**Hand-over after the visit: six-axis arc welding robot arm**

The customer builds fenced welding cells for makers of steel frames. Its jigs are crowded with clamps, and staff to weld by hand are short. It wants one standard arm for every cell, 1,500 a year.

**What it must do**
- Carry a 3 kg torch set, with its centre of gravity up to 100 mm beyond the mounting face.
- With the torch upright, reach a seam 1,150 mm from the robot's turning axis, at any height from 500 to 800 mm above the floor.
- Turn through 300° on its foot, and turn the torch 360° round itself in one run.
- Move its three main joints at 150°/s and its three wrist joints at 340°/s between welds.
- Bring the wire tip back within ±0.1 mm.

**Where it works**
- Two shifts a day, in spatter and grinding dust.
- Its foot fits a 500 mm square of floor. Complete with a full spool it weighs 270 kg at most, for the customer's hoist.
- Supply: 200 V three-phase, 2,800 W. Drives sit in a separate cabinet.
- Between feeder and torch, the torch cable must not hang beside or under the arm.
- If power fails, the arm stays where it is. A main joint that runs into the end of its travel at full speed may cost only a cheap part.
- It keeps its zero position through six months unplugged.

**Given equipment**
- Air-cooled 350 A torch with a 34 mm cable. Its collision sensor slips over an 88 mm spigot and is held by four radial M4 screws, 7 mm from its face.
- Wire feeder with four M6 threads on 130 x 44 mm and its wire line 54 mm above its foot. Its body is at welding voltage.
- 15 kg wire spools to ISO 544, carried on the robot.

**Cost**
Works cost: 9,000 dollars, without torch, feeder, wire and cabinet.

# The design

**Getting over the jig**

I start from the seam. With the given torch hanging upright, its contact tip ends about 554 mm below the wrist's bend axis, so a seam at 800 mm puts that axis 1,354 mm above the floor. I choose a lower arm of 570 mm and a forearm of 640 mm that sits 200 mm above the elbow. Stretched, they reach 570 + √(640² + 200²) = 1,240 mm from the shoulder.

If the robot stands straight on the floor, its shoulder is at 450 mm and the wrist must rise 904 mm above it. The wrist then reaches only about 1,000 mm out, and the tip about 60 mm more, which is too short. A 450 mm pedestal lifts the shoulder to 900 mm, and the same links reach 1,300 mm at the upper seam and more at the lower one. Longer links would also do it, but they would load the shoulder and swivel more. The pedestal is an H column of 10 mm plate between 20 mm plates, with a 440 mm square foot. It is welded, and its top is faced afterwards so that the base sits flat.

**Where the torch cable goes**

A cable beside the forearm would catch on clamps, so it runs through the arm. That decides the whole front end. The roll axis needs a clear bore, so its motor can't lie on the axis. It sits beside it and drives a hollow strain-wave reducer through a belt. A fixed 40 mm guide tube keeps the 34 mm cable off the reducer's spinning 46 mm bore.

Past the elbow the forearm is a fork. The cable runs between the prongs and down through a 42 mm bore in the wrist. The bend and twist motors could sit behind the elbow and drive through nested shafts, but those would fill the bore. So both lie across the fork, under the cable, and each drives the wrist through a belt in its own prong.

The feeder rides on a shelf behind the elbow, in line with the roll axis, which keeps the torch cable short. It is live, so it stands on a 6 mm acetal pad, with insulating bushes and caps at its screws. The spool could ride there too, but the elbow would then have to swing 15.7 × (0.465² + 0.2²) = 4.0 kg m² more. It hangs on the turning head instead, and a liner brings the wire to the feeder.

**Drives**

The shoulder is worst with arm and torch stretched level. From my weight estimates for lower arm, elbow casing, fork with wrist, payload, and feeder with harness: 9.81 × (16 × 0.28 + 23 × 0.60 + 12 × 1.05 + 3 × 1.54 + 13 × 0.3) = 390 N m. The elbow's share is 9.81 × (23 × 0.03 + 12 × 0.48 + 3 × 0.97) = 92 N m, which suits a 245 N m cycloidal reducer. That one is too small here, so the shoulder gets the 600 N m size. Its 7.6 N m motor gives 7.6 × 121 = 920 N m before losses, so the reducer sets the rating.

The swivel carries no weight moment about its own axis. I estimate 70 kg m² with the arm out and the rotor counted; its 860 N m peak then gives 12 rad/s², or 150°/s in about 0.2 s at best, if the motor keeps that torque up to full speed. It takes the same reducer as the shoulder, because its bearings carry the tilting moment and one size bought twice helps the cost.

At the wrist, the payload's centre is 300 mm from the bend axis: 3 × 9.81 × 0.30 = 8.8 N m, plus about 3.5 N m for the wrist itself. The bend drive is rated at 19 N m and the roll drive at 30 N m. The twist drive gives 10 N m. A payload 30 mm off its axis needs 0.9 N m, and the rest is there for the stiff cable.

Every joint's motor has a brake. The shoulder's holds 12.7 × 121 = 1,540 N m against the 390.

**Seventeen leads round a column**

A swivel reducer with a bore would let the harness go straight up, but it costs more. The cost aim decides for the plain reducer, with the harness looped round a column inside the base. The loop rolls in a U between floor and ceiling, with a radius of 56 mm. One sheathed cable with all the cores would be over 20 mm thick and would bend at less than 3 diameters, which two shifts a day would soon break. So the loom is 17 separate leads, 5 mm thick at most, in an open spring guard 28 mm across. They bend at about 11 diameters, and at about 10 at the end of travel, where the U tightens to 52 mm. The guard slides on a plastic floor liner and wall tape.

Above the base, the leads for the elbow and wrist pass through one hose into a tunnel in the lower arm. The tunnel also closes the link into a box, which stiffens it in twist.

**Castings and small pieces**

The moving links are A356. Iron is about 2.7 times as heavy, and each extra kilogram at the elbow adds 5.6 N m to the shoulder. The base stands still and carries the tilting moment, so it is grey iron with a 21 mm floor. Even the shoulder's 1,500 N m peak puts only 1,500 / 0.26 = 5.8 kN on two of its M16 bolts.

At 1,500 a year I sand cast these pieces. Milling them from solid would turn most of the metal into chips, and die casting can't draw a slide out of the lower arm's tunnel. Sand asks for 1° of draft on deep walls, 2° on covers, 2.5 mm of stock on machined faces, and openings that hold the cores. The fork's walls are about 4.5 mm with thicker screw bosses, and those bosses need risers or chills.

Lids, brackets and the shelf are laser cut, and folded where needed, so they need no tools of their own. Gaskets and the floor liner are cut on steel-rule dies. Pinions and spur gears are hobbed and case hardened; the mitre gears are milled. I don't finish the teeth after hardening, which saves grinding but costs backlash at the twist axis. Motors, reducers, bearings, belts and connectors are bought.

**Stops that are meant to fail**

At 150°/s the stretched arm holds about ½ × 70 × 2.62² = 240 J. A rigid stop would pass that into a casting. Each stop is therefore an S355 tube in a polyurethane sleeve, pressed into a boss. It is meant to crumple first, and its bore takes a puller.

**Assembly and service**

Head, swivel reducer and base are joined first and bolted to the pedestal. Swivel motor, shoulder drive and lower arm follow. The elbow casing, with its roll drive, and the wrist are built on the bench. The carriers' locating pins are pressed in while the reducers are loose, so the press force never crosses a bearing. The fork goes on next, then the wrist, belts, loom and covers. The wrist motors' leads unplug under the right prong's cover. A 130 mm hole in the pedestal's top lets a hand reach the swivel's grease outlet. The encoder battery is changed with the servo contactors open but the encoders' 5 V supply on, so that they keep their turn count.

**Check against the brief**

- **Payload, 3 kg:** met; the static moments are within the ratings at shoulder, elbow, bend, roll and twist. The torch cable's own pull isn't in those sums; it has to be measured against the 19 - 12.3 = 6.7 N m left at the bend axis.
- **Seam at 1,150 mm:** met, with over 1,300 mm at the 800 mm height, the worse end.
- **Turning:** met by the joints, with 340° on the foot and 400° at the torch. How long the torch cable stands that twist is to be tested.
- **Speed:** to be tested. The gearing is set for 150°/s or more at the main joints and 340°/s or more at the wrist. That takes the elbow motor to 160 × 121 / 6 = 3,227 rpm, and those of swivel and shoulder to 150 × 121 / 6 = 3,025 rpm. All three are over twice their rated speed, so the torque left there must be measured.
- **Wire tip, ±0.1 mm:** to be tested. The twist gears alone have about 14 arcmin of play, which is ±0.07 mm at a tip 32 mm off the axis. Programs should approach from one side.
- **Foot:** met, 440 mm square. The plugs stand out further, above the floor.
- **Mass:** met, 239 kg by estimate with a full spool.
- **Supply:** to be tested. The motors' rated outputs add up to 2.6 kW and the brakes take 60 W, which leaves 140 W for losses, so the joints mustn't all run at rated load at once. Servo drives lose more than that 5%, so the controller must be set to cap the power of all six motors together, to hold the whole draw within 2,800 W; what this adds to the moves between welds has to be worked out.
- **Torch cable:** met with the forearm unrolled, missed when it rolls. The cable bows about 60 mm above the prongs, and the roll axis can turn that bow to the side or below, so clamps must stay clear there. Before release, the controller must limit the roll axis to angles at which the bow stays on the fork's upper side and within its width, to be measured with the cable fitted and the wrist bent both ways. An upright torch needs no roll, but some sideways tilts of the torch will be lost. The torch's blow-out hose hangs loose under the elbow until it is connected, and needs a clip that isn't in the model yet.
- **Power failure:** met, by the brakes. Besides the shoulder's, the elbow's holds 4.4 × 121 = 532 N m against 92, the roll's 0.8 × 102 = 82 and the bend's 0.4 × 80 = 32 against 12.3, and the twist's 0.4 × 44 = 18 against 0.9.
- **Runaway:** to be tested with a crash on each stop.
- **Zero position:** met; 2.6 Ah / 0.2 mA = 13,000 hours, or about 540 days.
- **Two shifts in dust:** to be tested. The gears are sealed, but the turning head is open at the top, and the loom's leads are made to order and need a flex run. If grit gets at the leads in the head, it must have a cover.
- **Given equipment:** met; the torch flange, feeder holes and spool spindle follow the given sizes.
- **Cost:** not costed; quotes for castings and bought parts have to be added up against the 9,000 dollars. Sand castings, the plain swivel reducer, one reducer size for two joints and unground teeth serve it.

Some weak spots stay open. The feeder shelf behind and the fork in front limit the elbow to 90° each way. The wrist joints have no hard stops, so the controller's limits must be proven to halt them before leads or torch cable are overwound, and must keep the torch off the base and pedestal. The fork's thick screw bosses may hide shrinkage, so its first castings are X-rayed there before they are machined. The model still lacks the roll limit, and lets the forearm roll 150° each way.

design.py (build123d, millimetres) builds the pieces and their assembly, and ends with product, the parts list, where each made piece names the folder of its shop programs. Part 1 of 5:

FILE: design.py
"""Six-axis arc welding arm with a through-arm torch conduit, on its pedestal, with wire feeder, spool and torch.

Each link is drawn in the reference pose: x forward, y to the robot's left (the motor side), z up.
A spot is a place across an axis: (y, z) for "X", (x, z) for "Y", (x, y) for "Z"; a level is a place along it.
"""
import math
from collections import defaultdict, namedtuple
from contextlib import contextmanager
from functools import cache

from build123d import *


def polar(radius, angle, centre=(0, 0)):
    return centre[0] + radius * math.cos(math.radians(angle)), centre[1] + radius * math.sin(math.radians(angle))


def circle_of(count, d, first=0, centre=(0, 0)):
    return [polar(d / 2, first + 360 * k / count, centre) for k in range(count)]


def square_of(w, h, centre=(0, 0)):
    return [(centre[0] + a * w / 2, centre[1] + b * h / 2) for a, b in ((1, 1), (-1, 1), (-1, -1), (1, -1))]


def pitch_d(teeth):
    return teeth * BELT_PITCH / math.pi


def belt_centres(teeth, length):
    """Centre distance of two pulleys in a stock belt."""
    small, large = map(pitch_d, teeth)
    free = length - math.pi * (small + large) / 2
    return (free + math.sqrt(free ** 2 - 2 * (large - small) ** 2)) / 4


# ---------------------------------------------------------------- axes and pose
O = (0, 0)
SHOULDER = (150, 450)  # axis 2, ahead of axis 1 and above the mounting face
ARM_LENGTH, ELBOW_OFFSET, FOREARM, WRIST_OFFSET, FLANGE_DROP = 570, 200, 640, 30, 200
ELBOW, ROLL, BEND, TWIST = (0, ARM_LENGTH), (0, ELBOW_OFFSET), (FOREARM, 0), (WRIST_OFFSET, 0)
POSE = {"swivel": -85, "shoulder": -9, "elbow": 36, "roll": 0, "bend": 23, "twist": 0}
# The elbow counts from the lower arm, down positive. Its stops act before the feeder shelf behind, or the fork in front, reaches the shoulder.
# The bend counts from the torch hanging square to the forearm, forward and up positive: at -45 it is folded back under the fork, at 180 it points up.
RANGE = {"swivel": (-170, 170), "shoulder": (-90, 155), "elbow": (-90, 90), "roll": (-150, 150), "bend": (-45, 180), "twist": (-200, 200)}

# ---------------------------------------------------------------- shop sizes
STOCK = 2.5  # on cast faces that are machined
FIT = 0.04  # comes off a spigot
PRESS, SLIDE = 0.01, 0.02  # one ring of a bearing is pressed (k5 on a ground shaft, N6 in a bore), the other slides (g6, H7)
LEAD = 0.5  # lead-in chamfer
DRAFT, WALL_DRAFT, POCKET_DRAFT = 2, 1, 1.5  # of covers and bosses, of deep walls, of pockets
PITCH = {3: 0.5, 4: 0.7, 5: 0.8, 6: 1, 8: 1.25, 10: 1.5, 12: 1.75, 16: 2}
TAP_DRILL = {3: 2.5, 4: 3.3, 5: 4.2, 6: 5, 8: 6.8, 10: 8.5, 12: 10.2, 16: 14}
CLEAR = {3: 3.4, 4: 4.5, 5: 5.5, 6: 6.6, 8: 9, 10: 11, 12: 13.5, 16: 18}
PLUG_THREAD = 1  # the pitch of the M8 plugs of DIN 906 and DIN 908

# ---------------------------------------------------------------- pedestal and base
PEDESTAL_HEIGHT, FLOOR_PLATE = 450, 440
TOP_PLATE, PLATE_T, TOP_STOCK, COLUMN_W, COLUMN_GAP, COLUMN_T = 370, 20, 2, 300, 220, 10
SERVICE_HOLE, WEB_NOTCH = 130, 90  # a hand reaches the swivel reducer's grease outlet through them
DRAIN_CUP = (14, 8)
FOOT, FOOT_T, BASE_D, BASE_TOP, BASE_WALL = 300, 18, 290, 147, 8
BASE_FLOOR, BASE_COLUMN = (5, 26), (140, 164)  # the floor carries the arm's tilting moment from the column to the foot
FOOT_BOLTS = square_of(260, 260)
FOOT_DOWELS, FOOT_DOWEL = circle_of(2, 290, -30), 12
BOX_REAR, BOX_W, BOX_H, BOX_MID = -262, 190, 128, (0, 76)
BOX_TOP, BOX_WINDOW = BOX_MID[1] + BOX_H / 2, (BOX_W - 32, BOX_H - 32)
ROOM_FRAME, ROOM_FRAME_R = 16, 25  # round the window from the box into the harness room; it carries the swivel stop
BOX_SCREWS = square_of(172, 110, BOX_MID) + [(0, 21), (0, 131)]
Connector = namedtuple("Connector", "spot length cutout entry")  # heavy-duty bulkhead housings; their sizes differ, so that the plugs can't be swapped
SOCKETS = {"Power": Connector((-52, 76), 93, (35, 82), (20, 14.5)), "Encoder": Connector((52, 76), 73, (35, 60), (14, 8.5))}  # sizes 16B and 10B
BOARD, BOARD_T, BOARD_MID, BOARD_HOLES, BOARD_SOCKETS, STANDOFF = (44, 50), 1.6, (0, 96), (36, 42), (-12, 13), 12
BATTERY, EARTH_STUDS = (0, 49), [(-14, 34), (14, 34)]
BATTERY_SCREWS = circle_of(2, 29, 90, BATTERY)
SWIVEL_BUFFER, DRAINS = (-162, 0), circle_of(4, 216, 45)
LID_T, PANEL_T = 3, 5
GASKET = (1, 0.85)  # free and fitted
PANEL_FACE = BOX_REAR - GASKET[1] - PANEL_T
RIM_GAP, RIM_CIRCLE, RIM_FELT = 3.5, 272, (275, 285, 4)  # a felt strip shuts the gap between the faced rims of base and head
BASE_EARTH, FOOT_EARTH = polar(112, 150), (-139, -106)  # for the bond to the connector plate; and for the user's earth
# A hollow steel pin pressed deep into a boss, in a polyurethane sleeve. In a crash it crumples before a casting breaks, and is renewed.
Stop = namedtuple("Stop", "core sunk d high bore")
SMALL_STOP, LARGE_STOP, STOP_HEAD, STOP_PRESS = Stop(20, 24, 30, 13, 17), Stop(24, 30, 36, 18, 18), 1.5, 0.05

# ---------------------------------------------------------------- main joints; levels run from the reducer's seat toward its output
Reducer = namedtuple("Reducer", "spigot flange thick circle screw count body carrier length out_circle out_screw out_count")
LARGE = Reducer(160, 183, 22, 172, 6, 16, 160, 140, 58, 104, 10, 12)  # axes 1 and 2
SMALL = Reducer(124, 146, 18, 135, 6, 12, 122, 110, 52, 82, 8, 8)  # axis 3
SPIGOT, CARRIER_PILOT, DIAPHRAGM, MOTOR_FACE = 10, 4, (-26, -38), -56
MOTOR_FLANGE, MOTOR_FLANGE_T, MOTOR_PILOT, MOTOR_CIRCLE, MOTOR_SHAFT, MOTOR_SHAFT_L = 130, 12, 110, 145, 19, 28
FRAME_LONG, FRAME_SHORT, BRAKE_L, ENCODER_L = 98, 80, 28, 34
PLUG_REACH, PLUG_NOSE = (78, 62), 20  # power and encoder plugs from the motor's axis; the outlet of an angled one
PINION_TEETH, CRANK_TEETH, PINION_SHIFT, PINION_HUB, PINION_FACE = 15, 45, 0.3, 30, (-12, -1)  # module 1
CRANK_RADIUS, MAIN_RATIO, RING_PINS, BACKLASH = (PINION_TEETH + CRANK_TEETH) / 2, 121, 40, 0.08
MAIN_SEAL, CARRIER_RING = (PINION_HUB, 47, 7), 32  # the O-ring lies inside the carrier's screws
SWIVEL_CLOCK = 11  # the swivel motor stands turned, so that a straight driver passes the rear stop's lug
INLET_LEVEL, SWIVEL_PORTS = -17, [polar(72, SWIVEL_CLOCK + angle) for angle in (135, 225)]  # for grease

# ---------------------------------------------------------------- turning head
SWIVEL_SEAT, HEAD_BOSS, SHOULDER_SEAT = 130, 146, -80
RING_D, RING_Z, SHOULDER_D, SHOULDER_LIP, SHOULDER_RECESS, HEAD_WALL = 324, (156, 178), 216, -92, 193, 10
# The bowl: z, rear, front, right, left, y of its nose, fullness.
BOWL = [(172, -152, 152, -150, 150, 0, 2), (215, -146, 152, -140, 142, 0, 2), (260, -132, 172, -122, 138, -10, 2.1), (310, -112, 205, -102, 137, -25, 2.3),
        (360, -100, 232, -90, 135, -40, 2.5), (410, -92, 249, -87, 132, -50, 2.6), (460, -88, 254, -87, 128, -52, 2.6)]
SCOOP = [(-200, 354, 0), (-60, 354, 0), (-60, 445, 0), (-22, 445, 0), (62, 346, 130), (200, 338, 0), (200, 600, 0), (-200, 600, 0)]
# The web under the rear buffer braces the shoulder, and sweeps out into the bowl's rim
SHOULDER_WEB = [(-70, 340, 4), (90, 340, 0), (90, 460, 0), (-2, 410, 0), (-24, 368, 60)]
ACCESS_FACE, ACCESS_MID, ACCESS = 142, (0, 274), (140, 86)
ACCESS_SCREWS = square_of(108, 54, ACCESS_MID)
HEAD_COVER_FACE, HEAD_COVER_DEPTH, HEAD_COVER_LUG = -RING_D / 2, 26, 15
HEAD_COVER = [(-96, 198, 14), (104, 198, 14), (104, 280, 14), (35, 284, 30), (-5, 324, 30), (-50, 324, 30), (-96, 276, 40)]
HEAD_COVER_SCREWS = [(-85, 209), (93, 209), (93, 269), (-28, 315), (-86, 268)]
HOSE_D, HOSE_EXIT = 30, (66, -162)
# The loom has no common sheath: it is made of thin robot-flex leads, fine strands in ETFE under a PUR skin, which slide on each other in grease
LOOM_D, LOOM_PITCH = {"power": 5, "brake": 3.5, "earth": 3.5, "encoder": 4}, (5, 4.5)
LOOM_ROWS = [("shoulder power", "bend power", "twist power"),  # from the outside of the U to its inside
             ("swivel power", "shoulder power", "elbow power", "roll power"),
             ("swivel brake", "shoulder brake", "elbow brake", "casing earth"),
             ("shoulder encoder", "elbow encoder", "roll encoder"),
             ("swivel encoder", "bend encoder", "twist encoder")]
Lead = namedtuple("Lead", "to kind outward inward")  # its lane counts from the loom's middle: away from the column, and toward the inside of the U
LOOM = [Lead(*name.split(), LOOM_PITCH[0] * (k - (len(row) - 1) / 2), LOOM_PITCH[1] * (level - (len(LOOM_ROWS) - 1) / 2)) for level, row in enumerate(LOOM_ROWS) for k, name in enumerate(row)]
# The loom rolls round the column in a spring guard, wound open of 1.2 wire at a pitch of 3: from a holder on the base's floor, through a U, and back to a holder on the head's ceiling
LOOP_R, LOOP_GUARD, LOOP_LEGS, BASE_HOLDER, HEAD_HOLDER, HOLDER_HEIGHT, HOLDER_SOLE = 116, 28, 298, 180, 280, 22, 2.5
HARNESS_ANGLE, HARNESS_D, HARNESS_BEND, GROMMET_SPREAD = 232, 38, 36, 1.25
HARNESS_HOLE, HEAD_CEILING = polar(LOOP_R + 1, HARNESS_ANGLE), 167
FLOOR_LINER, LINER_T, WALL_TAPE, TAPE_T = (186, 260), 1, (36, 136), 0.5  # the guard slides on them
LOOP_BEND = (HEAD_CEILING - BASE_FLOOR[1] - LINER_T - LOOP_GUARD) / 2  # the radius of the U
CLAMPING_HOLES = [(30, 360), (SHOULDER[0], 567)]  # for the mill, in the web and the zero lug
LUG_TOP, LUG_SCREWS = 584, [(SHOULDER[0], -76), (SHOULDER[0], -53)]
LIP_HOLES = [polar(101.5, angle, SHOULDER) for angle in (0, -30, -60)]
RIM_HOLE_Y, RIM_HOLE_ANGLE, RIM_HOLE_DEPTHS = -42, 25, (13, 17)  # M6, square to the shoulder ring; thread and core
SHOULDER_BUFFERS = [polar(radius, 90 - angle, SHOULDER) for radius, angle in ((150, 171), (138, -107.4))]  # front and rear stop

# ---------------------------------------------------------------- lower arm
ARM_W, ARM_BOSSES, ARM_BACK, ARM_WALL, ARM_SKIN, TUNNEL_FLOOR = 120, (184, 156), -204, 8, 6, -163
ARM_SIDE = [(-112, -120, 0), (-112, 98, 20), (-138, 128, 40), (-145, 385, 300), (-122, 464, 60), (-84, 486, 8), (-84, 680, 0), (-126, 680, 0),
            (-136, 560, 200), (ARM_BACK + 1, 438, 130), (ARM_BACK + 1, 88, 60), (-164, 10, 150), (-159, -120, 0)]
ARM_NODES, ARM_HOLES = [(182, 208), (298, 328)], [(0, 252), (0, 368)]  # the upright stems of the ribs; the holes between them
ARM_BEADS = [276, 412]  # low ribs across the pockets' floor
ARM_DRAINS = [((0, 90), -112, TUNNEL_FLOOR - 1), ((0, 472), -64, -78)]  # from the tunnel and the upper stop block: spot, top, floor; the mill clamps through them
ARM_HUBS = (-154, -122)  # screw heads bear here
ARM_FRONT = [(0, 0, ARM_BOSSES[0] / 2), (ARM_W, 96, -ARM_W / 2), (ARM_W, 498, -ARM_W / 2), (*ELBOW, ARM_BOSSES[1] / 2), (-ARM_W, 498, -ARM_W / 2), (-ARM_W, 96, -ARM_W / 2)]
# The harness runs in a cored tunnel between the back and the pockets' floor, which makes the link a closed box; a scoop at each end leads into it.
TUNNEL = [(ARM_HUBS[0] - 3, 55, 0), (TUNNEL_FLOOR, 86, 60), (TUNNEL_FLOOR, 430, 60), (ARM_HUBS[1] - 3, 525, 0), (-260, 525, 0), (-260, 55, 0)]
TUNNEL_ENDS = (92, 420)
ARM_SCOOPS = [[(-46, 50, 0), (46, 50, 0), (28, 106, 18), (-28, 106, 18)], [(-22, 408, 18), (22, 408, 18), (26, 530, 0), (-26, 530, 0)]]
# The stop blocks grow out of the hubs: outline, cored hollow, foot, top
STOP_BLOCKS = [((-22, 22, 97, 166, 6), (-11, 11, 113, 157, 5), TUNNEL_FLOOR + 4, SHOULDER_LIP - 6), ((-18, 18, 450, 494, 6), (-9, 9, 459, 485, 4), -154, -64)]
BUTTRESS, BUTTRESS_TOP = [(-56, 90, 6), (56, 90, 6), (10, 138, 6), (-10, 138, 6)], -114  # spreads the lower block's load into the hub
CLAMPS, CLAMP_FOOT, CLAMP_HOLES, CLAMP_HEIGHT, SUPPLY_HOSE_D = [(0, 135), (0, 369)], (96, 46), (80, 30), 39, 26
CLAMP_SCREWS = [spot for clamp in CLAMPS for spot in square_of(*CLAMP_HOLES, clamp)]
TUNNEL_BACK = ARM_BACK + 1 + ARM_SKIN
HOSE_Y, CUSHIONS, CUSHION_L = (TUNNEL_BACK + TUNNEL_FLOOR) / 2, [(156, 1), (350, -1)], 30  # pushed in at the tunnel's mouths, they grip the harness hose

# ---------------------------------------------------------------- elbow casing
ELBOW_SEAT, ELBOW_D, DRUM_D, DRUM_RIM, CASING_REAR, CASING_FRONT, CASING_WALL = -56, 165, 204, 218, 44, 156, 7
BELT_PITCH, BELT_W, BELT_T, PITCH_LINE = 5, 9, 1.6, 0.57  # HTD 5M
ROLL_TEETH, ROLL_BELT, ROLL_MOTOR_ANGLE, ROLL_RATIO = (24, 48), 425, -30, 50
ROLL_MOTOR = polar(belt_centres(ROLL_TEETH, ROLL_BELT), ROLL_MOTOR_ANGLE, ROLL)
ROLL_EARS = [(-40, 42), (-40, -42)]  # on the motor plate, x away from the roll axis
POCKET_D, POCKET_FRONT, POCKET_FLOOR = 106, 134, 5
POCKET_PLUG, POCKET_PLUG_SEAT = (66, ROLL_MOTOR[1]), round(ROLL_MOTOR[0] + POCKET_D / 2) - 2
JUNCTION_FACE, JUNCTION_MID, JUNCTION, JUNCTION_WINDOW = -184, (100, 184), (100, 156), (72, 128)
JUNCTION_SCREWS = square_of(86, 142, JUNCTION_MID) + circle_of(2, 86, 0, JUNCTION_MID)
LEAD_FACE, LEAD_MID, LEAD_LID, LEAD_BOX_WINDOW = 84, (101, 36), (56, 72), (30, 46)
LEAD_SCREWS = square_of(44, 60, LEAD_MID)
ELBOW_BUFFERS = [polar(105, 90 - angle) for angle in (69.5, -69.5)]
ROLL_SEAT, ROLL_OUTPUT, ROLL_FLANGE, ROLL_BODY, ROLL_HUB, ROLL_BORE, ROLL_INPUT = 54, 80, 142, 122, 112, 46, 54
ROLL_CASE_SCREWS, ROLL_RING_SCREWS, SLEEVE_SCREWS = circle_of(8, 132, 22.5), circle_of(8, 100, 22.5), circle_of(8, 66, 22.5)
ROLL_BEARING, ROLL_SEAL, SLEEVE_END, SLEEVE_DOWEL, ROLL_RING = (80, 110, 16), (80, 100, 7), 172, (0, 33), 90
ROLL_FLOAT, ROLL_PORTS = 0.5, circle_of(2, 98, 60)  # the front bearing's outer ring floats each way; the reducer's grease ports
LOOP_DRUM, DRUM_END, SHAFT_BORE, RING_SCREW_SEAT, CONDUIT_SLEEVE = 58, 130, 48, 85, (40, 45)
RETAINER_D, RETAINER_T, RETAINER_SPIGOT, RETAINER_SCREWS = 178, 10, 120, circle_of(6, 166)
REAR_COVER_BACK, SHELF_FACE = 14, -4
TOP_LUG = (-24, 46, ELBOW_OFFSET + 88, ELBOW_OFFSET + 116, 6)  # stands across the seam of casing and rear cover
REAR_SEAM = [(0, ELBOW_OFFSET + 7, DRUM_RIM / 2 + 10), (*ROLL_MOTOR, POCKET_D / 2 + 3)]  # what is faced on both
REAR_COVER_SCREWS = [polar(100, angle, ROLL) for angle in (20, 72, 124, 176, 228, 280)]
SHELF_SCREWS = [(-44, 152), (44, 152), (0, 122), (36, 126)]
GUIDE_TUBE, CONDUIT_D, HARNESS_GROOVE = (40, 44), 34, (-7, 7, -36, 0, 3)
GUIDE_FLANGE, GUIDE_SCREWS = 70, circle_of(3, 58, 90)
JUNCTION_HOSE, HOSE_END, LEAD_HOLE = (-150, 150), 58, (101, 45)
PLUG, PLUG_PITCH, LEADS = (10, 10, 14), 11, (6, 5)  # a motor's plug; its power and encoder leads
PLUG_LANES = [PLUG_PITCH * (k - 1.5) for k in range(4)]
# In the junction box each lead has a socket and a plug of its own, which pass every hole of the harness's way: the wrist's four, then elbow and roll
SOCKET_PANEL, SOCKET_PANEL_T, JUNCTION_SEAT, SOCKET_BODY = (80, 132, 124, 235, 5), 2, -122, (12, 12, 2)  # the last: square, length behind the flange, flange
JUNCTION_SOCKETS = [(92 + 28 * column, 142 + 24 * row) for column, row in ((0, 3), (0, 2), (1, 2), (1, 3), (0, 0), (0, 1), (1, 0), (1, 1))]
SOCKET_PANEL_SCREWS, JUNCTION_EARTH = [(106, 129), (106, 230)], (73, 238)

# ---------------------------------------------------------------- fork
FORK_REAR, FORK_ROOT, FORK_ROOT_D, FORK_WALL = 169, 188, 156, 4.5
ROOT_FRONT, ROOT_SCREW, ROOT_HOLE = 216, (0, 56), (177, 0)  # a screw over the conduit, and a thread on top for the zeroing gauge
PRONG = [(FOREARM, 0, 56), (280, 1412, -1400), (225, -13, 25), (235, -51, 35), (330, 914, 1000)]  # the circles that its outline runs round
PRONG_SCREWS = [(689, 12), (580, 39), (482, 21), (386, 11), (288, 7), (205, -34), (292, -81), (390, -79), (489, -69), (586, -57)]
PRONG_BOSSES, PRONG_BOSS_D = PRONG_SCREWS[1:5] + PRONG_SCREWS[6:], 15  # they stand out of the upper and lower edges
LEFT_PRONG, RIGHT_PRONG, COVER_DEPTH, COVER_WALL, COVER_LUG = (66, 90), (-53, -72), 17, 3.5, 7
MOTOR_BOX_FRONT, MOTOR_BOX_Z, WRIST_MOTOR_Z = 372, (-83, -20), -49
BEND_TEETH, BEND_BELT, BEND_RATIO, TWIST_TEETH, TWIST_BELT, GEARHEAD_RATIO = (20, 20), 730, 80, (16, 40), 915, 5
BEND_MOTOR, TWIST_MOTOR = [(FOREARM - math.sqrt(belt_centres(*belt) ** 2 - WRIST_MOTOR_Z ** 2), WRIST_MOTOR_Z) for belt in ((BEND_TEETH, BEND_BELT), (TWIST_TEETH, TWIST_BELT))]
LEFT_FLOOR, RIGHT_FLOOR, BEND_SEAT, TIP_INSIDE = 76, -60, 58, 43
MOTOR_PLATE, MOTOR_PLATE_SCREWS = (78, 42), (64, 28)
Servo = namedtuple("Servo", "square pilot circle screw frame flange plate shaft reach")
SLIM, FLAT = Servo(40, 30, 46, 4, 66, 6, 4, 8, 24), Servo(60, 50, 70, 5, 42, 7, 5, 9, 21)  # 100 and 200 W
SMALL_SHAFT, SMALL_BRAKE_L, SMALL_ENCODER_L, GEARHEAD_L, OUTLET = SLIM.shaft, 22, 18, 32, (-9, -1)
PULLEY_W, PULLEY_RIM, ROLL_PULLEYS, BEND_PULLEYS, TWIST_PULLEYS = 13, 1.5, 23, -84, 87  # the last three: each pair's lower level
PULLEY_KEY, KEY_SUNK = 10, 1.8  # a 3 mm key's length, and its depth in the shaft
DRIVER_HOLES = [(-13, -32), (13, -32)]  # reach the two lowest screws of the fork
BRIDGE_SCREWS, BRIDGE_T, BRIDGE_END = square_of(124, 48, (296, 0)), 2, 404
MOTOR_WINDOW, LEAD_WINDOW = (54, 44), (214, 287)
PRONG_SOCKET, PRONG_SEAT, PRONG_PLUGS = (224, WRIST_MOTOR_Z), RIGHT_PRONG[0] - FORK_WALL, -72
PRONG_SOCKET_SCREWS = circle_of(2, 12, 0, (PRONG_SOCKET[0], -16))

# ---------------------------------------------------------------- wrist; levels on the bend axis count from the centre plane
HEAD_D, HEAD_TOP, HEAD_FACE, CAP_FACE, CHEEK, COLUMN_TOP = 102, -125, -185, -194, 20, 32
HEAD_BAND, BAND_TOP, HEAD_PAD, PAD_SCREWS = 2, -167, 53, [(41, -144), (54, -144)]
SHAFT = (0, 40)  # the transmission shaft
SPUR_TEETH, SPUR_FACE, GEAR_ROOM = (22, 78), (-177, -168), -160  # module 1
BEVEL_TEETH, BEVEL_MODULE, BEVEL_NOSE, BEVEL_BACK, BEVEL_BORE = 14, 2, 10, 20, 10  # nose and back: from the apex
SPUR_PLAY, MITRE_PLAY = 0.04, 0.05  # come off each tooth of axis 6; a mesh has twice that, which takes up what the quench warps
B_6900, B_6802, B_6807, B_6812, CROSSED_ROLLER = (10, 22, 6), (15, 24, 5), (35, 47, 7), (60, 78, 10), (70, 86, 8)
PRESS_SEAT, INPUT_SEAL, SEAL_SHOULDER = B_6900[0] + PRESS, (12, 18, 3), 15  # a seal parts each gear room from its belt room
Wave = namedtuple("Wave", "bore outer thick free fitted")
WAVE_WASHER = Wave(18, 21.8, 0.2, 2, 1)  # three waves, 25 N
LEFT_HUB, RIGHT_HUB, FLEX_SEAT, SPLINE, CARTRIDGE_END = 64, 41, 30, (46.5, 53), 86
FLEX_SCREWS, SPLINE_SCREWS, HOUSING_SCREWS, CARTRIDGE_SCREWS = circle_of(6, 19), circle_of(12, 54), circle_of(6, 78, 15), circle_of(4, 58, 45)
SPLINE_D, HOUSING_D, CARTRIDGE_D, CARTRIDGE_FLANGE, SHIM, FLEX_BORE, FLEX_BOSS = 60, 70, 42, 68, 0.5, 10, 3
BEVEL_SEAT = BEVEL_BACK + SHIM
CAP_CIRCLE, CAP_CLOCK = 96, 187
CAP_SCREWS, CAP_PIN, GEAR_LID_SCREWS = circle_of(6, CAP_CIRCLE, CAP_CLOCK + 30, TWIST), polar(CAP_CIRCLE / 2, CAP_CLOCK, TWIST), square_of(28, 28, SHAFT)
CAP_TOP = HEAD_FACE - 0.25  # the gap stays open on the narrowest bearing, 0.12 under size
SPUR_PORTS, MITRE_VENT, BEND_INLET, BEND_VENT = -173.5, (33, -12), polar(20.5, 15), (0, -25.5)  # for grease
WRIST_BORE, SLEEVE_D, ROLLER_TOP, FLANGE_SEAL, SLEEVE_SEAL = 42, 50, HEAD_FACE + 5, (74, 84, 4), (50, 58, 4)
GEAR_SCREWS, TOOL_SCREWS, TOOL_DOWEL, TOOL_PILOT = circle_of(6, 60, 45), circle_of(6, 62, 15), polar(31, 45), 50
SUPPORT_FACE, SUPPORT_SCREWS, SUPPORT_Z = 24, [(42, -57), (42, -47)], (-63, -41)
SUPPORT_REACH, SUPPORT_KNEE, SUPPORT_ENDS, SUPPORT_T = 56, 23, (-16, 53), 4

# ---------------------------------------------------------------- welding gear
TORCH_FLANGE_D, SENSOR_D, SENSOR_Z, SENSOR_SCREW_Z, TORCH_NUT, NECK_BEND, NOZZLE_L = 88, 100, (-206, -268), -213, -358, 16, 76
SHELF_TOP, SHELF_Y, SHELF_END, SHELF_T, SHELF_R, END_PLATE_T = 140, (-18, 70), -560, 3, 3, 8
SHELF_DEPTHS, SHELF_TIP, SHELF_KNEE = (52, 70), 24, -233
FEEDER_X, FEEDER_Y, FEEDER_PAD = -465, 22, 6
BUSH_FLANGE, BUSH_WASHER = (22, 4), (17, 3)  # diameter and thickness
FEEDER_SCREWS, FEEDER_MOTOR, FEEDER_MOTOR_SCREWS = square_of(130, 44, (FEEDER_X, FEEDER_Y)), (FEEDER_X, ELBOW_OFFSET + 28), [(-48, 0), (48, 0), (0, -28)]
SPOOL, SPOOL_D, SPOOL_Y, SPOOL_BORE, GUARD_D, GUARD_DEPTH, GUARD_T, GUARD_R = (-26, 394), 276, (180, 280), 52, 328, 32, 1.5, 8
BRACKET_T, BRACKET_R, BRACKET_TOP, BRACKET_ARM, BRACKET_REACH = 6, 8, 630, (-140, -95), 290
BRACKET_FACE, DRAG_WASHER = ACCESS_FACE + LID_T, (8.4, 8)  # the felt free and fitted
SPINDLE_D, SPINDLE_NOSE, NOSE_FLATS, KEYED_WASHER = 50, 24, 20, 3  # takes the 15 kg spool of ISO 544: bore 50.5 to 53, width 100 to 103
Spring = namedtuple("Spring", "wire outer coils free fitted")
DRAG_SPRING = Spring(2, 30, 2, 30, 16)  # 52 N
SPINDLE_END = SPOOL_Y[1] + KEYED_WASHER + DRAG_SPRING.fitted
WIRE_GUIDE = (sum(BRACKET_ARM) / 2, 245)
AIR_END, AIR_WAY = (48, 85, -336), (1, 0, -0.3)  # the loose end of the blow-out hose


# ================================================================ outlines: lists of circles (u, v, r) that a line runs round, anticlockwise; r < 0 is hollow
def corners(points):
    """The outline of a polygon (u, v, corner radius)."""
    if sum(a[0] * b[1] - b[0] * a[1] for a, b in zip(points, points[1:] + points[:1])) < 0:
        points = points[::-1]
    circles = []
    for before, (u, v, r), after in zip(points[-1:] + points[:-1], points, points[1:] + points[:1]):
        a, b = [(Vector(*p[:2]) - Vector(u, v)).normalized() for p in (before, after)]
        centre = Vector(u, v) + (a + b) * (r / abs(a.cross(b).Z) if r else 0)
        circles.append((centre.X, centre.Y, math.copysign(r, b.cross(a).Z)))
    return circles


def oblong(w, h, r, centre=O):
    return [(*p, r) for p in square_of(w - 2 * r, h - 2 * r, centre)]


def between(u0, u1, v0, v1, r):
    return oblong(abs(u1 - u0), abs(v1 - v0), r, ((u0 + u1) / 2, (v0 + v1) / 2))


def disc(d, centre=O):
    return [(*centre, d / 2)]


def inset(circles, wall):
    return [(u, v, r - wall) for u, v, r in circles]


def sketch_of(circles, plane=Plane.XY):
    with BuildSketch(plane, mode=Mode.PRIVATE) as sketch:
        if len(circles) == 1:
            with Locations(circles[0][:2]):
                Circle(circles[0][2])
        else:
            pairs = list(zip(circles, circles[1:] + circles[:1]))
            normals = [math.degrees(math.atan2(b[1] - a[1], b[0] - a[0]) - math.acos((a[2] - b[2]) / math.dist(a[:2], b[:2]))) for a, b in pairs]
            with BuildLine():
                for (a, b), before, normal in zip(pairs, normals[-1:] + normals[:-1], normals):
                    if a[2]:
                        sweep_angle = (normal - before) % 360 - 360 * (a[2] < 0)
                        ThreePointArc(*[polar(a[2], before + sweep_angle * k / 2, a) for k in range(3)])
                    Line(polar(a[2], normal, a), polar(b[2], normal, b))
            make_face()
    return sketch.sketch


# ================================================================ features; each adds to or cuts the part that is being built
CUT, KEEP = Mode.SUBTRACT, Mode.INTERSECT
OPERATIONS = []  # what the machining features have cut, in order: the programs are written from it
CUTTERS = []


def point(axis, spot, level):
    return Vector({"X": (level, *spot), "Y": (spot[0], level, spot[1]), "Z": (*spot, level)}[axis])


def across(axis, level):
    return {"X": Plane.YZ.offset(level), "Y": Plane.XZ.offset(-level), "Z": Plane.XY.offset(level)}[axis]


def at(axis, spot=O, level=0, way=1, spin=0):
    """A place whose z lies along the axis, or against it."""
    return Location(Plane(point(axis, spot, level), x_dir=point(axis, polar(1, spin), 0), z_dir=point(axis, O, way)))


@contextmanager
def cut_together():
    """The cuts inside it are taken out in one go."""
    CUTTERS.append([])
    yield
    add(CUTTERS.pop(), mode=CUT)


def apply(solids, mode, blend=0):
    if mode == CUT and CUTTERS:
        CUTTERS[-1] += solids
    else:
        add(solids, mode=mode)
    if blend:
        fillet(edges(Select.NEW), blend)


def prism(axis, circles, start, end, edge=(0, 0), taper=0, blend=0, mode=Mode.ADD):
    """An outline extruded from one level to another, its two rims rounded by edge, and filleted by blend where it meets the body."""
    way = point(axis, O, end - start).normalized()
    with BuildPart(mode=Mode.PRIVATE) as feature:
        extrude(sketch_of(circles, across(axis, start)), abs(end - start), dir=way)
        if taper:
            draft(feature.faces().sort_by(Axis((0, 0, 0), way))[1:-1], Plane(point(axis, O, start), z_dir=way), taper)
        for radius, side in zip(edge, (0, -1)):
            if radius:
                fillet(feature.faces().sort_by(Axis((0, 0, 0), way))[side].edges(), radius)
    apply([feature.part], mode, blend)


def barrel(axis, spots, d, start, end, blend=0, mode=Mode.ADD, **how):
    with BuildPart(mode=Mode.PRIVATE) as feature:
        prism(axis, disc(d), start, end, **how)
    apply([Pos(point(axis, spot, 0)) * feature.part for spot in (spots if isinstance(spots, list) else [spots])], mode, blend)


def revolved(places, profile, mode=Mode.ADD):
    """A profile of (diameter, level) or (diameter, level, corner radius), revolved at each place."""
    with BuildPart(mode=Mode.PRIVATE) as feature:
        revolve(sketch_of(corners([(p[0] / 2, p[1], p[2] if len(p) > 2 else 0) for p in profile]), Plane.XZ), Axis.Z)
    apply([place * feature.part for place in (places if isinstance(places, list) else [places])], mode)


def steps(*sizes):
    """One side of a profile from level, diameter, level, diameter, ..., level."""
    return [(d, level) for k, d in enumerate(sizes[1::2]) for level in (sizes[2 * k], sizes[2 * k + 2])]


def turned(outside, inside=None, lead=LEAD):
    """A lathe profile about z, with every square outer corner chamfered."""
    loop = [Vector(d / 2, z) for d, z in outside + (inside or [(0, outside[0][1]), (0, outside[-1][1])])[::-1]]
    profile = []
    for before, here, after in zip(loop[-1:] + loop[:-1], loop, loop[1:] + loop[:1]):
        a, b = before - here, after - here
        size = min(lead, 0.4 * a.length, 0.4 * b.length)
        square = here.X > 0 and abs(a.dot(b)) < 1e-6 and b.cross(a).Z > 0 and size > 0.15
        profile += [here + a.normalized() * size, here + b.normalized() * size] if square else [here]
    profile = [(2 * p.X, p.Y) for p in profile]
    OPERATIONS.append({"kind": "turn", "profile": profile})
    revolved(Location(), profile)


def machined(kind, axis, spots, top, floor, profile, **sizes):
    """Round cuts from the level top down to floor; the profile's levels are depths."""
    spots, way = spots if isinstance(spots, list) else [spots], 1 if top > floor else -1
    OPERATIONS.append({"kind": kind, "axis": axis, "way": way, "spots": spots, "top": top, "floor": floor, **sizes})
    revolved([at(axis, spot, top, -way) for spot in spots], [(0, profile[0][1]), *profile], mode=CUT)


def faced(axis, circles, level, way, stock=STOCK, tool=50):
    """Mills the stock off a face that looks along the axis (way 1) or against it."""
    OPERATIONS.append({"kind": "face", "axis": axis, "way": way, "outline": circles, "top": level + way * stock, "floor": level, "tool": tool})
    prism(axis, circles, level, level + way * (stock + 1), mode=CUT)


def rim_faced(axis, circle, level, way, tool=20):
    """Mills the stock off a round rim, in one turn of the cutter along that circle."""
    OPERATIONS.append({"kind": "rim", "axis": axis, "way": way, "d": circle, "top": level + way * STOCK, "floor": level, "tool": tool})
    revolved(at(axis, O, level, way), steps(0, circle + tool, STOCK + 1) + steps(STOCK + 1, circle - tool, 0), mode=CUT)


def bored(axis, spots, d, top, floor, fit=True):
    """A round seat; one that fits is finished to H7 and has a lead-in."""
    depth = abs(floor - top)
    machined("bore", axis, spots, top, floor, ([(d + 2 * LEAD, 0), (d, LEAD)] if fit else [(d, 0)]) + [(d, depth), (0, depth)], d=d, fit=fit)


def spigot(axis, spot, d, room, top, floor):
    """A pilot with a lead-in, left standing in a round pocket."""
    OPERATIONS.append({"kind": "spigot", "axis": axis, "way": 1 if top > floor else -1, "spots": [spot], "top": top, "floor": floor, "d": d, "room": room})
    depth = abs(floor - top)
    revolved(at(axis, spot, top, 1 if floor > top else -1), [(d - 2 * LEAD, 0), (room, 0), (room, depth), (d, depth), (d, LEAD)], mode=CUT)


def drill_point(d):
    return d / 2 / math.tan(math.radians(70))


def drilled(axis, spots, d, top, floor):
    depth = abs(floor - top)
    machined("drill", axis, spots, top, floor, [(d, 0), (d, depth), (0, depth + drill_point(d))], d=d)


def counterbored(axis, spots, d, top, floor):
    depth = abs(floor - top)
    machined("counterbore", axis, spots, top, floor, [(d, 0), (d, depth), (0, depth)], d=d)


def tapped(axis, spots, m, top, floor, fine=None):
    depth, pitch, core = abs(floor - top), fine or PITCH[m], m - fine if fine else TAP_DRILL[m]
    deep = depth + 3 * pitch
    machined("tap", axis, spots, top, floor, [(m, 0), (m, depth), (core, depth), (core, deep), (0, deep + drill_point(core))], d=m, pitch=pitch, core=core, deep=deep)


def reamed(axis, spots, d, top, floor):
    depth, core = abs(floor - top), d - 0.2
    deep = depth + 1
    machined("ream", axis, spots, top, floor, [(d + 0.6, 0), (d, 0.3), (d, depth), (core, depth), (core, deep), (0, deep + drill_point(core))], d=d, core=core, deep=deep)


def grease_port(axis, spot, top, seat, floor):
    """Spot face and thread for an M5 plug."""
    counterbored(axis, spot, 9, top, seat)
    tapped(axis, spot, 5, seat, floor)


def pierced(spots, d, axis="Z"):
    """Plain holes right through a plate."""
    with Locations(*[at(axis, spot) for spot in spots]):
        Cylinder(d / 2, 2000, mode=CUT)


def flank(teeth, module, shift, radius, play):
    """Half the angle of an involute tooth at that radius."""
    pressure = math.radians(20)
    here = math.acos(min(1, teeth * module / 2 * math.cos(pressure) / radius))
    return math.degrees((math.pi / 2 + 2 * shift * math.tan(pressure) - play / module) / teeth + math.tan(pressure) - pressure - math.tan(here) + here)


def gear_teeth(teeth, start, end, shift=0, play=BACKLASH):
    """Cuts the gaps of a spur gear of module 1; a tooth stands on +x."""
    root, tip = teeth / 2 + shift - 1.25, teeth / 2 + shift + 1.1
    foot = max(root + 0.3, teeth / 2 * math.cos(math.radians(20)))
    side = [polar(r, 180 / teeth - flank(teeth, 1, shift, r, play)) for r in (root, foot, (foot + tip) / 2, tip)]
    with BuildSketch(mode=Mode.PRIVATE) as gap:
        with BuildLine():
            Polyline((root, 0), *side[:2])
            ThreePointArc(*side[1:])
            Line(side[3], (side[3][0] + 1, 0))
            mirror(about=Plane.XZ)
        make_face()
    with BuildSketch(Plane.XY.offset(start), mode=Mode.PRIVATE) as gaps:
        with PolarLocations(0, teeth, 180 / teeth):
            add(gap.sketch)
    extrude(gaps.sketch, end - start, dir=(0, 0, 1), mode=CUT)


# ================================================================ what the three main joints share
def case_screws(size, centre=O):
    return circle_of(size.count, size.circle, 180 / size.count, centre)


def carrier_screws(size, centre=O):
    return circle_of(size.out_count, size.out_circle, 180 / size.out_count, centre)


def carrier_dowel(size, centre=O):
    return polar(size.out_circle / 2, 0, centre)


def grease_chamber(axis, spot, seat, way, size):
    """The cored room between reducer and motor, parted by the wall that holds the shaft seal."""
    revolved(at(axis, spot, seat, way), [(0, 20), (size.spigot - 6, 20), (size.spigot - 6, DIAPHRAGM[0] + STOCK, 8), (30, DIAPHRAGM[0] + STOCK),
                                         (30, DIAPHRAGM[1]), (MOTOR_PILOT - 6, DIAPHRAGM[1], 8), (MOTOR_PILOT - 6, MOTOR_FACE - 5), (0, MOTOR_FACE - 5)], mode=CUT)


def joint_seats(axis, spot, seat, way, size):
    """Seats and threads for reducer, shaft seal and motor."""
    motor, wall = seat + way * MOTOR_FACE, seat + way * DIAPHRAGM[0]
    bored(axis, spot, size.spigot, seat, seat - way * (SPIGOT + 0.5))
    bored(axis, spot, 60, wall + way * STOCK, wall, fit=False)
    bored(axis, spot, 36, wall, seat + way * (DIAPHRAGM[1] - 1), fit=False)
    bored(axis, spot, MAIN_SEAL[1], wall, wall - way * MAIN_SEAL[2])
    tapped(axis, case_screws(size, spot), size.screw, seat, seat - way * 15)
    bored(axis, spot, MOTOR_PILOT, motor, motor + way * 7)
    tapped(axis, circle_of(4, MOTOR_CIRCLE, 45, spot), 8, motor, motor + way * 15)


def grease_inlet(spot, top, floor):
    """M8x1 along x, through the ring into the grease chamber; drilled in a jig"""
    deep = abs(top - floor)
    revolved(at("X", spot, top, 1 if floor > top else -1), [(0, -1), *steps(-1, 8, 12, 8 - PLUG_THREAD, deep), (0, deep)], mode=CUT)


SHOULDER_INLET = (SHOULDER_SEAT - INLET_LEVEL, SHOULDER[1]), SHOULDER[0] + SHOULDER_D / 2, SHOULDER[0] + 70
ELBOW_INLET = (ELBOW_SEAT - INLET_LEVEL, 0), -ELBOW_D / 2, -52


def stop_seats(axis, spots, stop, level, way):
    counterbored(axis, spots, stop.d + 2, level + way * STOCK, level)
    bored(axis, spots, stop.core, level, level - way * stop.sunk)


def carrier_seat(axis, spot, face, way, size, back):
    """Pilot, dowel, screw holes and grease vent for a reducer's carrier; the screws come from back."""
    bored(axis, spot, size.carrier, face - way * CARRIER_PILOT, face)
    drilled(axis, carrier_screws(size, spot), CLEAR[size.out_screw], face, back + way * 4)
    reamed(axis, carrier_dowel(size, spot), 6, face, face + way * 9)
    counterbored(axis, carrier_screws(size, spot) + [spot], 2 * size.out_screw, back + way * 3, back)
    tapped(axis, spot, 8, back, face - way * (STOCK + 3), fine=PLUG_THREAD)


# ================================================================ base
@cache
def base_casting():
    face, (under, floor), (bore, column) = SWIVEL_SEAT - LARGE.length, BASE_FLOOR, BASE_COLUMN
    low, lean = BOX_TOP - BOX_H, math.tan(math.radians(WALL_DRAFT))
    with BuildPart() as part:
        barrel("Z", O, BASE_D + 1.6, 0, BASE_TOP + STOCK, edge=(0, 2), taper=WALL_DRAFT)
        prism("X", corners([(side * (BOX_W / 2 + lean * (BOX_TOP - z)), z, 10) for side, z in ((-1, low), (1, low), (1, BOX_TOP), (-1, BOX_TOP))]), BOX_REAR - STOCK, -100, blend=8)
        prism("Z", oblong(FOOT, FOOT, 10), -STOCK, FOOT_T + 1, edge=(0, 1.5), taper=WALL_DRAFT)
        revolved(Location(), [(0, FOOT_T), (FOOT - 4, FOOT_T), (BASE_D + 1, FOOT_T + 2.5, 4), (BASE_D, FOOT_T + 6), (0, FOOT_T + 6)])  # blend round the foot
        for mark in (between(140, FOOT / 2 + 2, -7, 7, 3), between(-7, 7, -FOOT / 2 - 2, -140, 3)):  # marks of the base's two axes
            prism("Z", mark, -STOCK, 34, edge=(0, 1), taper=DRAFT)
        inside, top = BASE_D - 2 * BASE_WALL, face + CARRIER_PILOT + STOCK
        with cut_together():
            revolved(Location(), [(0, face + STOCK), (134, face + STOCK), (134, top), (column, top), (column, floor, 10), (inside, floor, 6), (inside, 170), (0, 170)], mode=CUT)  # harness room round the column
            revolved(Location(), [(0, -5), (244, -5), (236, under, 2), (bore, under, 8), (bore, face - 18, 6), (0, face - 18)], mode=CUT)
            prism("X", oblong(BOX_W - 14, BOX_H - 14, 6, BOX_MID), BOX_REAR + 14, -150, edge=(4, 4), mode=CUT)
            prism("X", between(ROOM_FRAME - BOX_W / 2, BOX_W / 2 - ROOM_FRAME, floor + 1, BOX_TOP - ROOM_FRAME, ROOM_FRAME_R), -160, -100, mode=CUT)
            prism("X", oblong(*BOX_WINDOW, 6, BOX_MID), BOX_REAR - 5, -200, mode=CUT)
        prism("Z", between(SWIVEL_BUFFER[0] - 22, -137, -30, 30, 8), BOX_TOP - SMALL_STOP.sunk - 6, BOX_TOP - 2, edge=(4, 0))  # boss of the stop
        barrel("Z", SWIVEL_BUFFER, SMALL_STOP.d + 1, BOX_TOP - 1, BOX_TOP + 2, taper=DRAFT)
    return part.part


BASE_THREADS = [(polar(LOOP_R, BASE_HOLDER), 5, BASE_FLOOR[1]), (BASE_EARTH, 4, BASE_FLOOR[1]), (FOOT_EARTH, 5, FOOT_T + 1)]

def make_base():
    face = SWIVEL_SEAT - LARGE.length
    with BuildPart() as part:
        add(base_casting())
        with cut_together():
            pierced(DRAINS, CLEAR[6])
            faced("Z", oblong(FOOT + 10, FOOT + 10, 10), 0, -1)
            faced("Z", disc(180), face + CARRIER_PILOT, 1, tool=20)
            rim_faced("Z", RIM_CIRCLE, BASE_TOP, 1)
            carrier_seat("Z", O, face, -1, LARGE, face - 16)
            drilled("Z", FOOT_BOLTS, CLEAR[16], 0, FOOT_T + 2)
            counterbored("Z", FOOT_BOLTS, 32, FOOT_T + 1, FOOT_T)
            reamed("Z", FOOT_DOWELS, FOOT_DOWEL, 0, FOOT_DOWEL + 1)
            stop_seats("Z", SWIVEL_BUFFER, SMALL_STOP, BOX_TOP + 1, 1)
            faced("X", oblong(BOX_W + 10, BOX_H + 10, 10, BOX_MID), BOX_REAR, -1)
            tapped("X", BOX_SCREWS, 5, BOX_REAR, BOX_REAR + 10)
            for spot, m, level in BASE_THREADS:
                tapped("Z", spot, m, level, level - 2 * m)
    return part.part


# ================================================================ turning head
def bowl(wall=0):
    """The head's bowl, which leans forward from the ring to cradle the shoulder; with a wall, the room in it."""
    with BuildPart(mode=Mode.PRIVATE) as part:
        for z, rear, front, right, left, nose, full in BOWL:
            middle, rim = (rear + front) / 2, []
            for c, s in circle_of(20, 2):
                radius = (abs(c) ** full + abs(s) ** full) ** (-1 / full)
                rim.append((middle + (front - middle - 1.15 * wall) * radius * c, nose + ((left - nose if s > 0 else nose - right) - wall) * radius * s))
            with BuildSketch(Plane.XY.offset(z)):
                with BuildLine():
                    add(Edge.make_spline(rim[10:] + rim[:10], periodic=True, parameters=list(range(21))))
                make_face()
        loft()
    return part.part


@cache
def head_casting():
    motor_face = SHOULDER_SEAT - MOTOR_FACE
    with BuildPart() as part:
        add(bowl())
        prism("Y", oblong(*ACCESS, 14, ACCESS_MID), ACCESS_FACE + STOCK, 60, taper=-WALL_DRAFT, blend=5)
        prism("Y", corners(HEAD_COVER), HEAD_COVER_FACE - STOCK, -20, taper=-WALL_DRAFT, blend=5)
        for side in (1, -1):  # lifting pads
            prism("Y", between(70, 122, RING_Z[1] + 22, 226, 6), side * 124, side * 70, edge=(5, 0), taper=-WALL_DRAFT)
        add(bowl(HEAD_WALL), mode=CUT)
        prism("X", corners(SCOOP), -200, 300, mode=CUT)
        prism("Y", corners([(-200, 353, 0), (20, 353, 40), (70, 460, 0), (-200, 460, 0)]), -200, 200, mode=CUT)
        with BuildPart():  # shoulder
            barrel("Y", SHOULDER, SHOULDER_D, SHOULDER_LIP, motor_face + STOCK, edge=(4, 8), taper=-WALL_DRAFT)
            prism("Y", corners(SHOULDER_WEB), SHOULDER_LIP + 3, -79, edge=(2, 2))  # web under the rear buffer
            prism("Y", [(*SHOULDER_BUFFERS[1], 24), (*polar(100, 196, SHOULDER), 32)], SHOULDER_LIP + 1, -54, edge=(2, 5), taper=-WALL_DRAFT)  # its lug
            prism("X", between(SHOULDER_LIP + 5, -42, 540, LUG_TOP, 5), SHOULDER[0] - 13, SHOULDER[0] + 13, edge=(3, 3), blend=6)  # zero lug
            barrel("Y", [polar(SHOULDER_D / 2 - 3, angle, SHOULDER) for angle in (40, 140)], 22, -62, motor_face - 14, edge=(6, 3), taper=-DRAFT, blend=4)  # bosses on the ring
            barrel("Y", polar(SHOULDER_D / 2 - 3, -22, SHOULDER), 22, -62, motor_face - 14, edge=(6, 3), taper=-DRAFT)
            prism("Y", oblong(112, 9, 4, (SHOULDER[0], SHOULDER[1] + 73)), motor_face, motor_face + 10, edge=(0, 2), taper=DRAFT)  # ledge over the motor
        barrel("Y", SHOULDER_BUFFERS[0], 46, SHOULDER_LIP + 1, -54, taper=-8, edge=(2, 4), blend=4)
        barrel("Y", SHOULDER_BUFFERS, LARGE_STOP.d + 1, SHOULDER_LIP + 2, SHOULDER_LIP - STOCK, taper=DRAFT)
        with cut_together():
            prism("X", oblong(44, 50, 8, (0, 220)), 110, 200, mode=CUT)  # drain window
            prism("Y", oblong(84, 56, 10, ACCESS_MID), 100, 160, mode=CUT)
            prism("Y", corners([(-80, 212, 12), (88, 212, 12), (88, 266, 12), (28, 270, 30), (-12, 308, 10), (-44, 308, 10), (-80, 270, 14)]), -60, -170, mode=CUT)
            barrel("Z", HOSE_EXIT, HOSE_D + 2, 260, 295, mode=CUT)
            barrel("Z", polar(MOTOR_CIRCLE / 2, 270 - SWIVEL_CLOCK), 20, 300, 396, mode=CUT)  # eases rim and web over a screw of the swivel motor
        barrel("Y", ACCESS_SCREWS, 28, ACCESS_FACE, RING_D / 2, taper=DRAFT)  # feet for the mill, faced off last
        low, bore, skirt = HEAD_BOSS - STOCK, LARGE.spigot - 6, BASE_TOP + RIM_GAP - STOCK
        with BuildPart():  # ring
            revolved(Location(), [(bore, low), (194, low), (194, HEAD_CEILING, 4), (274, HEAD_CEILING, 4), (274, skirt), (BASE_D, skirt), (BASE_D, RING_Z[0]),
                                  (RING_D, RING_Z[0], 2), (RING_D, RING_Z[1] - 0.6, 4), (BASE_D, RING_Z[1]), (bore, RING_Z[1])])
            prism("Z", between(150, RING_D / 2 + 4, -28, 28, 3), RING_Z[0] + 1, RING_Z[1] - 1, edge=(2, 2))  # flat pad on the ring
            prism("Z", between(147, RING_D / 2 + 8, -12, 12, 3), BOX_TOP + 2, RING_Z[0] + 10, edge=(2, 2))  # stop dog
            barrel("Z", polar(LOOP_R, HEAD_HOLDER), 22, HEAD_CEILING + 2, HEAD_CEILING - STOCK, taper=DRAFT)  # stock on the harness holder's seat
        with cut_together():
            barrel("Z", HARNESS_HOLE, HARNESS_D, 160, 212, mode=CUT)
            grease_chamber("Y", SHOULDER, SHOULDER_SEAT, -1, LARGE)
            barrel("Y", SHOULDER, SHOULDER_RECESS - 2 * STOCK, SHOULDER_SEAT - STOCK, -110, mode=CUT)
    return part.part


RIM_HOLE = Pos(point("Y", SHOULDER, RIM_HOLE_Y)) * Rot(0, -RIM_HOLE_ANGLE, 0) * at("X", O, SHOULDER_D / 2 + 1, -1)


def make_turning_head():
    with BuildPart() as part:
        add(head_casting())
        with cut_together():
            barrel("Y", CLAMPING_HOLES, CLEAR[6], SHOULDER_LIP, -40, mode=CUT)
            faced("Z", disc(206), HEAD_BOSS, -1, stock=7, tool=20)
            rim_faced("Z", RIM_CIRCLE, BASE_TOP + RIM_GAP, -1)
            bored("Z", O, LARGE.spigot, HEAD_BOSS, RING_Z[1] + 1)
            tapped("Z", case_screws(LARGE), LARGE.screw, HEAD_BOSS, HEAD_BOSS + 15)
            counterbored("Z", polar(LOOP_R, HEAD_HOLDER), 25, HEAD_CEILING - STOCK, HEAD_CEILING)
            tapped("Z", polar(LOOP_R, HEAD_HOLDER), 5, HEAD_CEILING, RING_Z[1] + 2)
            bored("Y", SHOULDER, SHOULDER_RECESS, SHOULDER_LIP - 2, SHOULDER_SEAT, fit=False)
            faced("Y", oblong(MOTOR_FLANGE + 4, MOTOR_FLANGE + 4, 14, SHOULDER), SHOULDER_SEAT - MOTOR_FACE, 1, tool=20)
            joint_seats("Y", SHOULDER, SHOULDER_SEAT, -1, LARGE)
            faced("Y", inset(oblong(*ACCESS, 14, ACCESS_MID), -2), ACCESS_FACE, 1, stock=RING_D / 2 - ACCESS_FACE, tool=20)
            tapped("Y", ACCESS_SCREWS, 8, ACCESS_FACE, ACCESS_FACE - 18)
            faced("Y", inset(corners(HEAD_COVER), -2), HEAD_COVER_FACE, -1, tool=20)
            tapped("Y", HEAD_COVER_SCREWS, 5, HEAD_COVER_FACE, HEAD_COVER_FACE + 12)
            stop_seats("Y", SHOULDER_BUFFERS, LARGE_STOP, SHOULDER_LIP, -1)
            tapped("Y", LIP_HOLES, 4, SHOULDER_LIP, SHOULDER_LIP + 8)
            tapped("Z", LUG_SCREWS, 4, LUG_TOP, LUG_TOP - 8)
            thread, core = RIM_HOLE_DEPTHS
            revolved(RIM_HOLE, [(0, 0), *steps(0, 6, thread, TAP_DRILL[6], core), (0, core + 0.3 * TAP_DRILL[6])], mode=CUT)
            grease_inlet(*SHOULDER_INLET)
    return part.part


def head_cover_pattern():
    with BuildPart() as part:
        prism("Y", corners(HEAD_COVER), HEAD_COVER_FACE + STOCK, HEAD_COVER_FACE - HEAD_COVER_DEPTH, edge=(0, 9), taper=DRAFT)
    return part.part


@cache
def head_cover_casting():
    rim, back = HEAD_COVER_FACE + STOCK, HEAD_COVER_FACE - HEAD_COVER_DEPTH
    with BuildPart() as part:
        add(head_cover_pattern())
        with BuildPart(mode=CUT):
            prism("Y", inset(corners(HEAD_COVER), 4), rim, back + 4, edge=(0, 5), taper=DRAFT)
            barrel("Y", HEAD_COVER_SCREWS, 15, rim, back, taper=-DRAFT, mode=CUT)
        x, y = HOSE_EXIT
        prism("Z", [(x, y, 16), (x, rim + 20, 18)], 270, 295, mode=CUT)
    return part.part


def make_head_cover():
    with BuildPart() as part:
        add(head_cover_casting())
        faced("Y", inset(corners(HEAD_COVER), -3), HEAD_COVER_FACE, 1)
        drilled("Y", HEAD_COVER_SCREWS, CLEAR[5], HEAD_COVER_FACE, HEAD_COVER_FACE - HEAD_COVER_LUG - 2)
        counterbored("Y", HEAD_COVER_SCREWS, 10, HEAD_COVER_FACE - HEAD_COVER_DEPTH, HEAD_COVER_FACE - HEAD_COVER_LUG)
    return part.part


# ================================================================ lower arm
def arm_cells():
    """The floors of the pockets between the ribs, which fork at both ends of each stem, and round the stop blocks' roots."""
    edge, rib, rise, r = ARM_W / 2 - ARM_WALL - 1, 4.5, 24, 4
    (a, b), (c, d) = ARM_NODES
    (_, lower, *_), (_, upper, root, *_) = [outline for outline, *_ in STOP_BLOCKS]
    top = [(edge, d + rise + rib, r), (edge, 484, r), (upper + 3, 484, r), (upper + 3, root - 3, 2 * r)]
    cells = [[(0, b + rib, r), (edge, b + rise + rib, r), (edge, c - rise - rib, r), (0, c - rib, r), (-edge, c - rise - rib, r), (-edge, b + rise + rib, r)],
             [(0, d + rib, r), *top, *[(-x, z, corner) for x, z, corner in top[::-1]]]]
    cells += [[(s * (lower + 2), 100, r), (s * edge, 100, r), (s * edge, a - rise - rib, r), (s * (lower + 2), a - rise / 2 - rib, r)] for s in (1, -1)]
    cells += [[(s * rib, low + 2, r), (s * edge, low - rise + rib, r), (s * edge, high + rise - rib, r), (s * rib, high - 2, r)] for low, high in ARM_NODES for s in (1, -1)]
    return [corners(cell) for cell in cells]


@cache
def arm_casting():
    half = ARM_W / 2
    with BuildPart() as part:
        prism("Y", inset(ARM_FRONT, -1), ARM_BACK - STOCK, -60, taper=WALL_DRAFT)
        prism("X", corners(ARM_SIDE), 0, ARM_W, mode=KEEP)
        fillet(edges(Select.NEW).filter_by_position(Axis.X, 1, ARM_W).sort_by(Axis.Z), 5)
        mirror(about=Plane.YZ)
        with BuildPart(mode=CUT):
            for cell in arm_cells():
                prism("Y", cell, TUNNEL_FLOOR, -70, taper=-POCKET_DRAFT)
            prism("X", corners([(y + ARM_SKIN, z, r) for y, z, r in TUNNEL]), -half, half, mode=CUT)
            fillet(edges(Select.NEW), 2.5)
        barrel("X", [(TUNNEL_FLOOR + ARM_SKIN - 2, z) for z in ARM_BEADS], 7, 4 - half, half - 4)
        for outline, _, foot, top in STOP_BLOCKS:
            prism("Y", between(*outline), top, foot, edge=(3, 0), taper=-WALL_DRAFT)
        prism("Y", corners(BUTTRESS), BUTTRESS_TOP, TUNNEL_FLOOR + 4, edge=(5, 0), taper=-DRAFT)
        for spot in CLAMPS:  # pads
            prism("Y", oblong(CLAMP_FOOT[0] + 4, CLAMP_FOOT[1] + 4, 6, spot), ARM_BACK + 5, ARM_BACK - STOCK, taper=DRAFT)
        with BuildPart(mode=CUT):
            prism("Y", between(ARM_WALL - half, half - ARM_WALL, *TUNNEL_ENDS, 12), TUNNEL_BACK, TUNNEL_FLOOR, edge=(4, 4))
            for scoop in ARM_SCOOPS:
                prism("Y", corners(scoop), ARM_BACK - 5, -100, taper=WALL_DRAFT)
            prism("X", corners(TUNNEL), -half, half, mode=KEEP)
            barrel("Y", CLAMP_SCREWS, 14, ARM_BACK, ARM_BACK + 18, edge=(0, 3), taper=DRAFT, mode=CUT)
        barrel("Y", ARM_HOLES, 30, TUNNEL_FLOOR - 5, TUNNEL_FLOOR + 12, taper=DRAFT, mode=CUT)
        for _, hollow, _, top in STOP_BLOCKS:
            prism("Y", between(*hollow), top - 12, TUNNEL_FLOOR - 5, edge=(3, 0), taper=-WALL_DRAFT, mode=CUT)
        for spot, size, seat, hub in ((O, LARGE, SHOULDER_SEAT, ARM_HUBS[0]), (ELBOW, SMALL, ELBOW_SEAT, ARM_HUBS[1])):
            floor = seat - size.length + STOCK
            barrel("Y", spot, size.carrier + 4, hub - 2, -240, edge=(6, 0), taper=-DRAFT, mode=CUT)
            revolved(at("Y", spot), [(0, floor), (size.carrier - 7, floor), (size.carrier - 6, floor + CARRIER_PILOT), (size.body - 3, floor + CARRIER_PILOT), (size.body, seat), (0, seat)], mode=CUT)
    return part.part


def make_lower_arm():
    with BuildPart() as part:
        add(arm_casting())
        with cut_together():
            for spot, size, seat, hub in ((O, LARGE, SHOULDER_SEAT, ARM_HUBS[0]), (ELBOW, SMALL, ELBOW_SEAT, ARM_HUBS[1])):
                face = seat - size.length
                bored("Y", spot, size.body + 4, face + 27, face + CARRIER_PILOT, fit=False)
                carrier_seat("Y", spot, face, -1, size, hub)
            for spot, top, floor in ARM_DRAINS:
                drilled("Y", spot, CLEAR[6], top, floor)
            for spot in CLAMPS:
                faced("Y", oblong(CLAMP_FOOT[0] + 12, CLAMP_FOOT[1] + 12, 10, spot), ARM_BACK, -1, tool=20)
            tapped("Y", CLAMP_SCREWS, 5, ARM_BACK, ARM_BACK + 11)
    return part.part


# ================================================================ elbow casing
def roll_ears():
    return [polar(math.hypot(*ear), ROLL_MOTOR_ANGLE + math.degrees(math.atan2(ear[1], ear[0])), ROLL_MOTOR) for ear in ROLL_EARS]


def on_roll_axis(spots):
    return [(y, z + ELBOW_OFFSET) for y, z in spots]
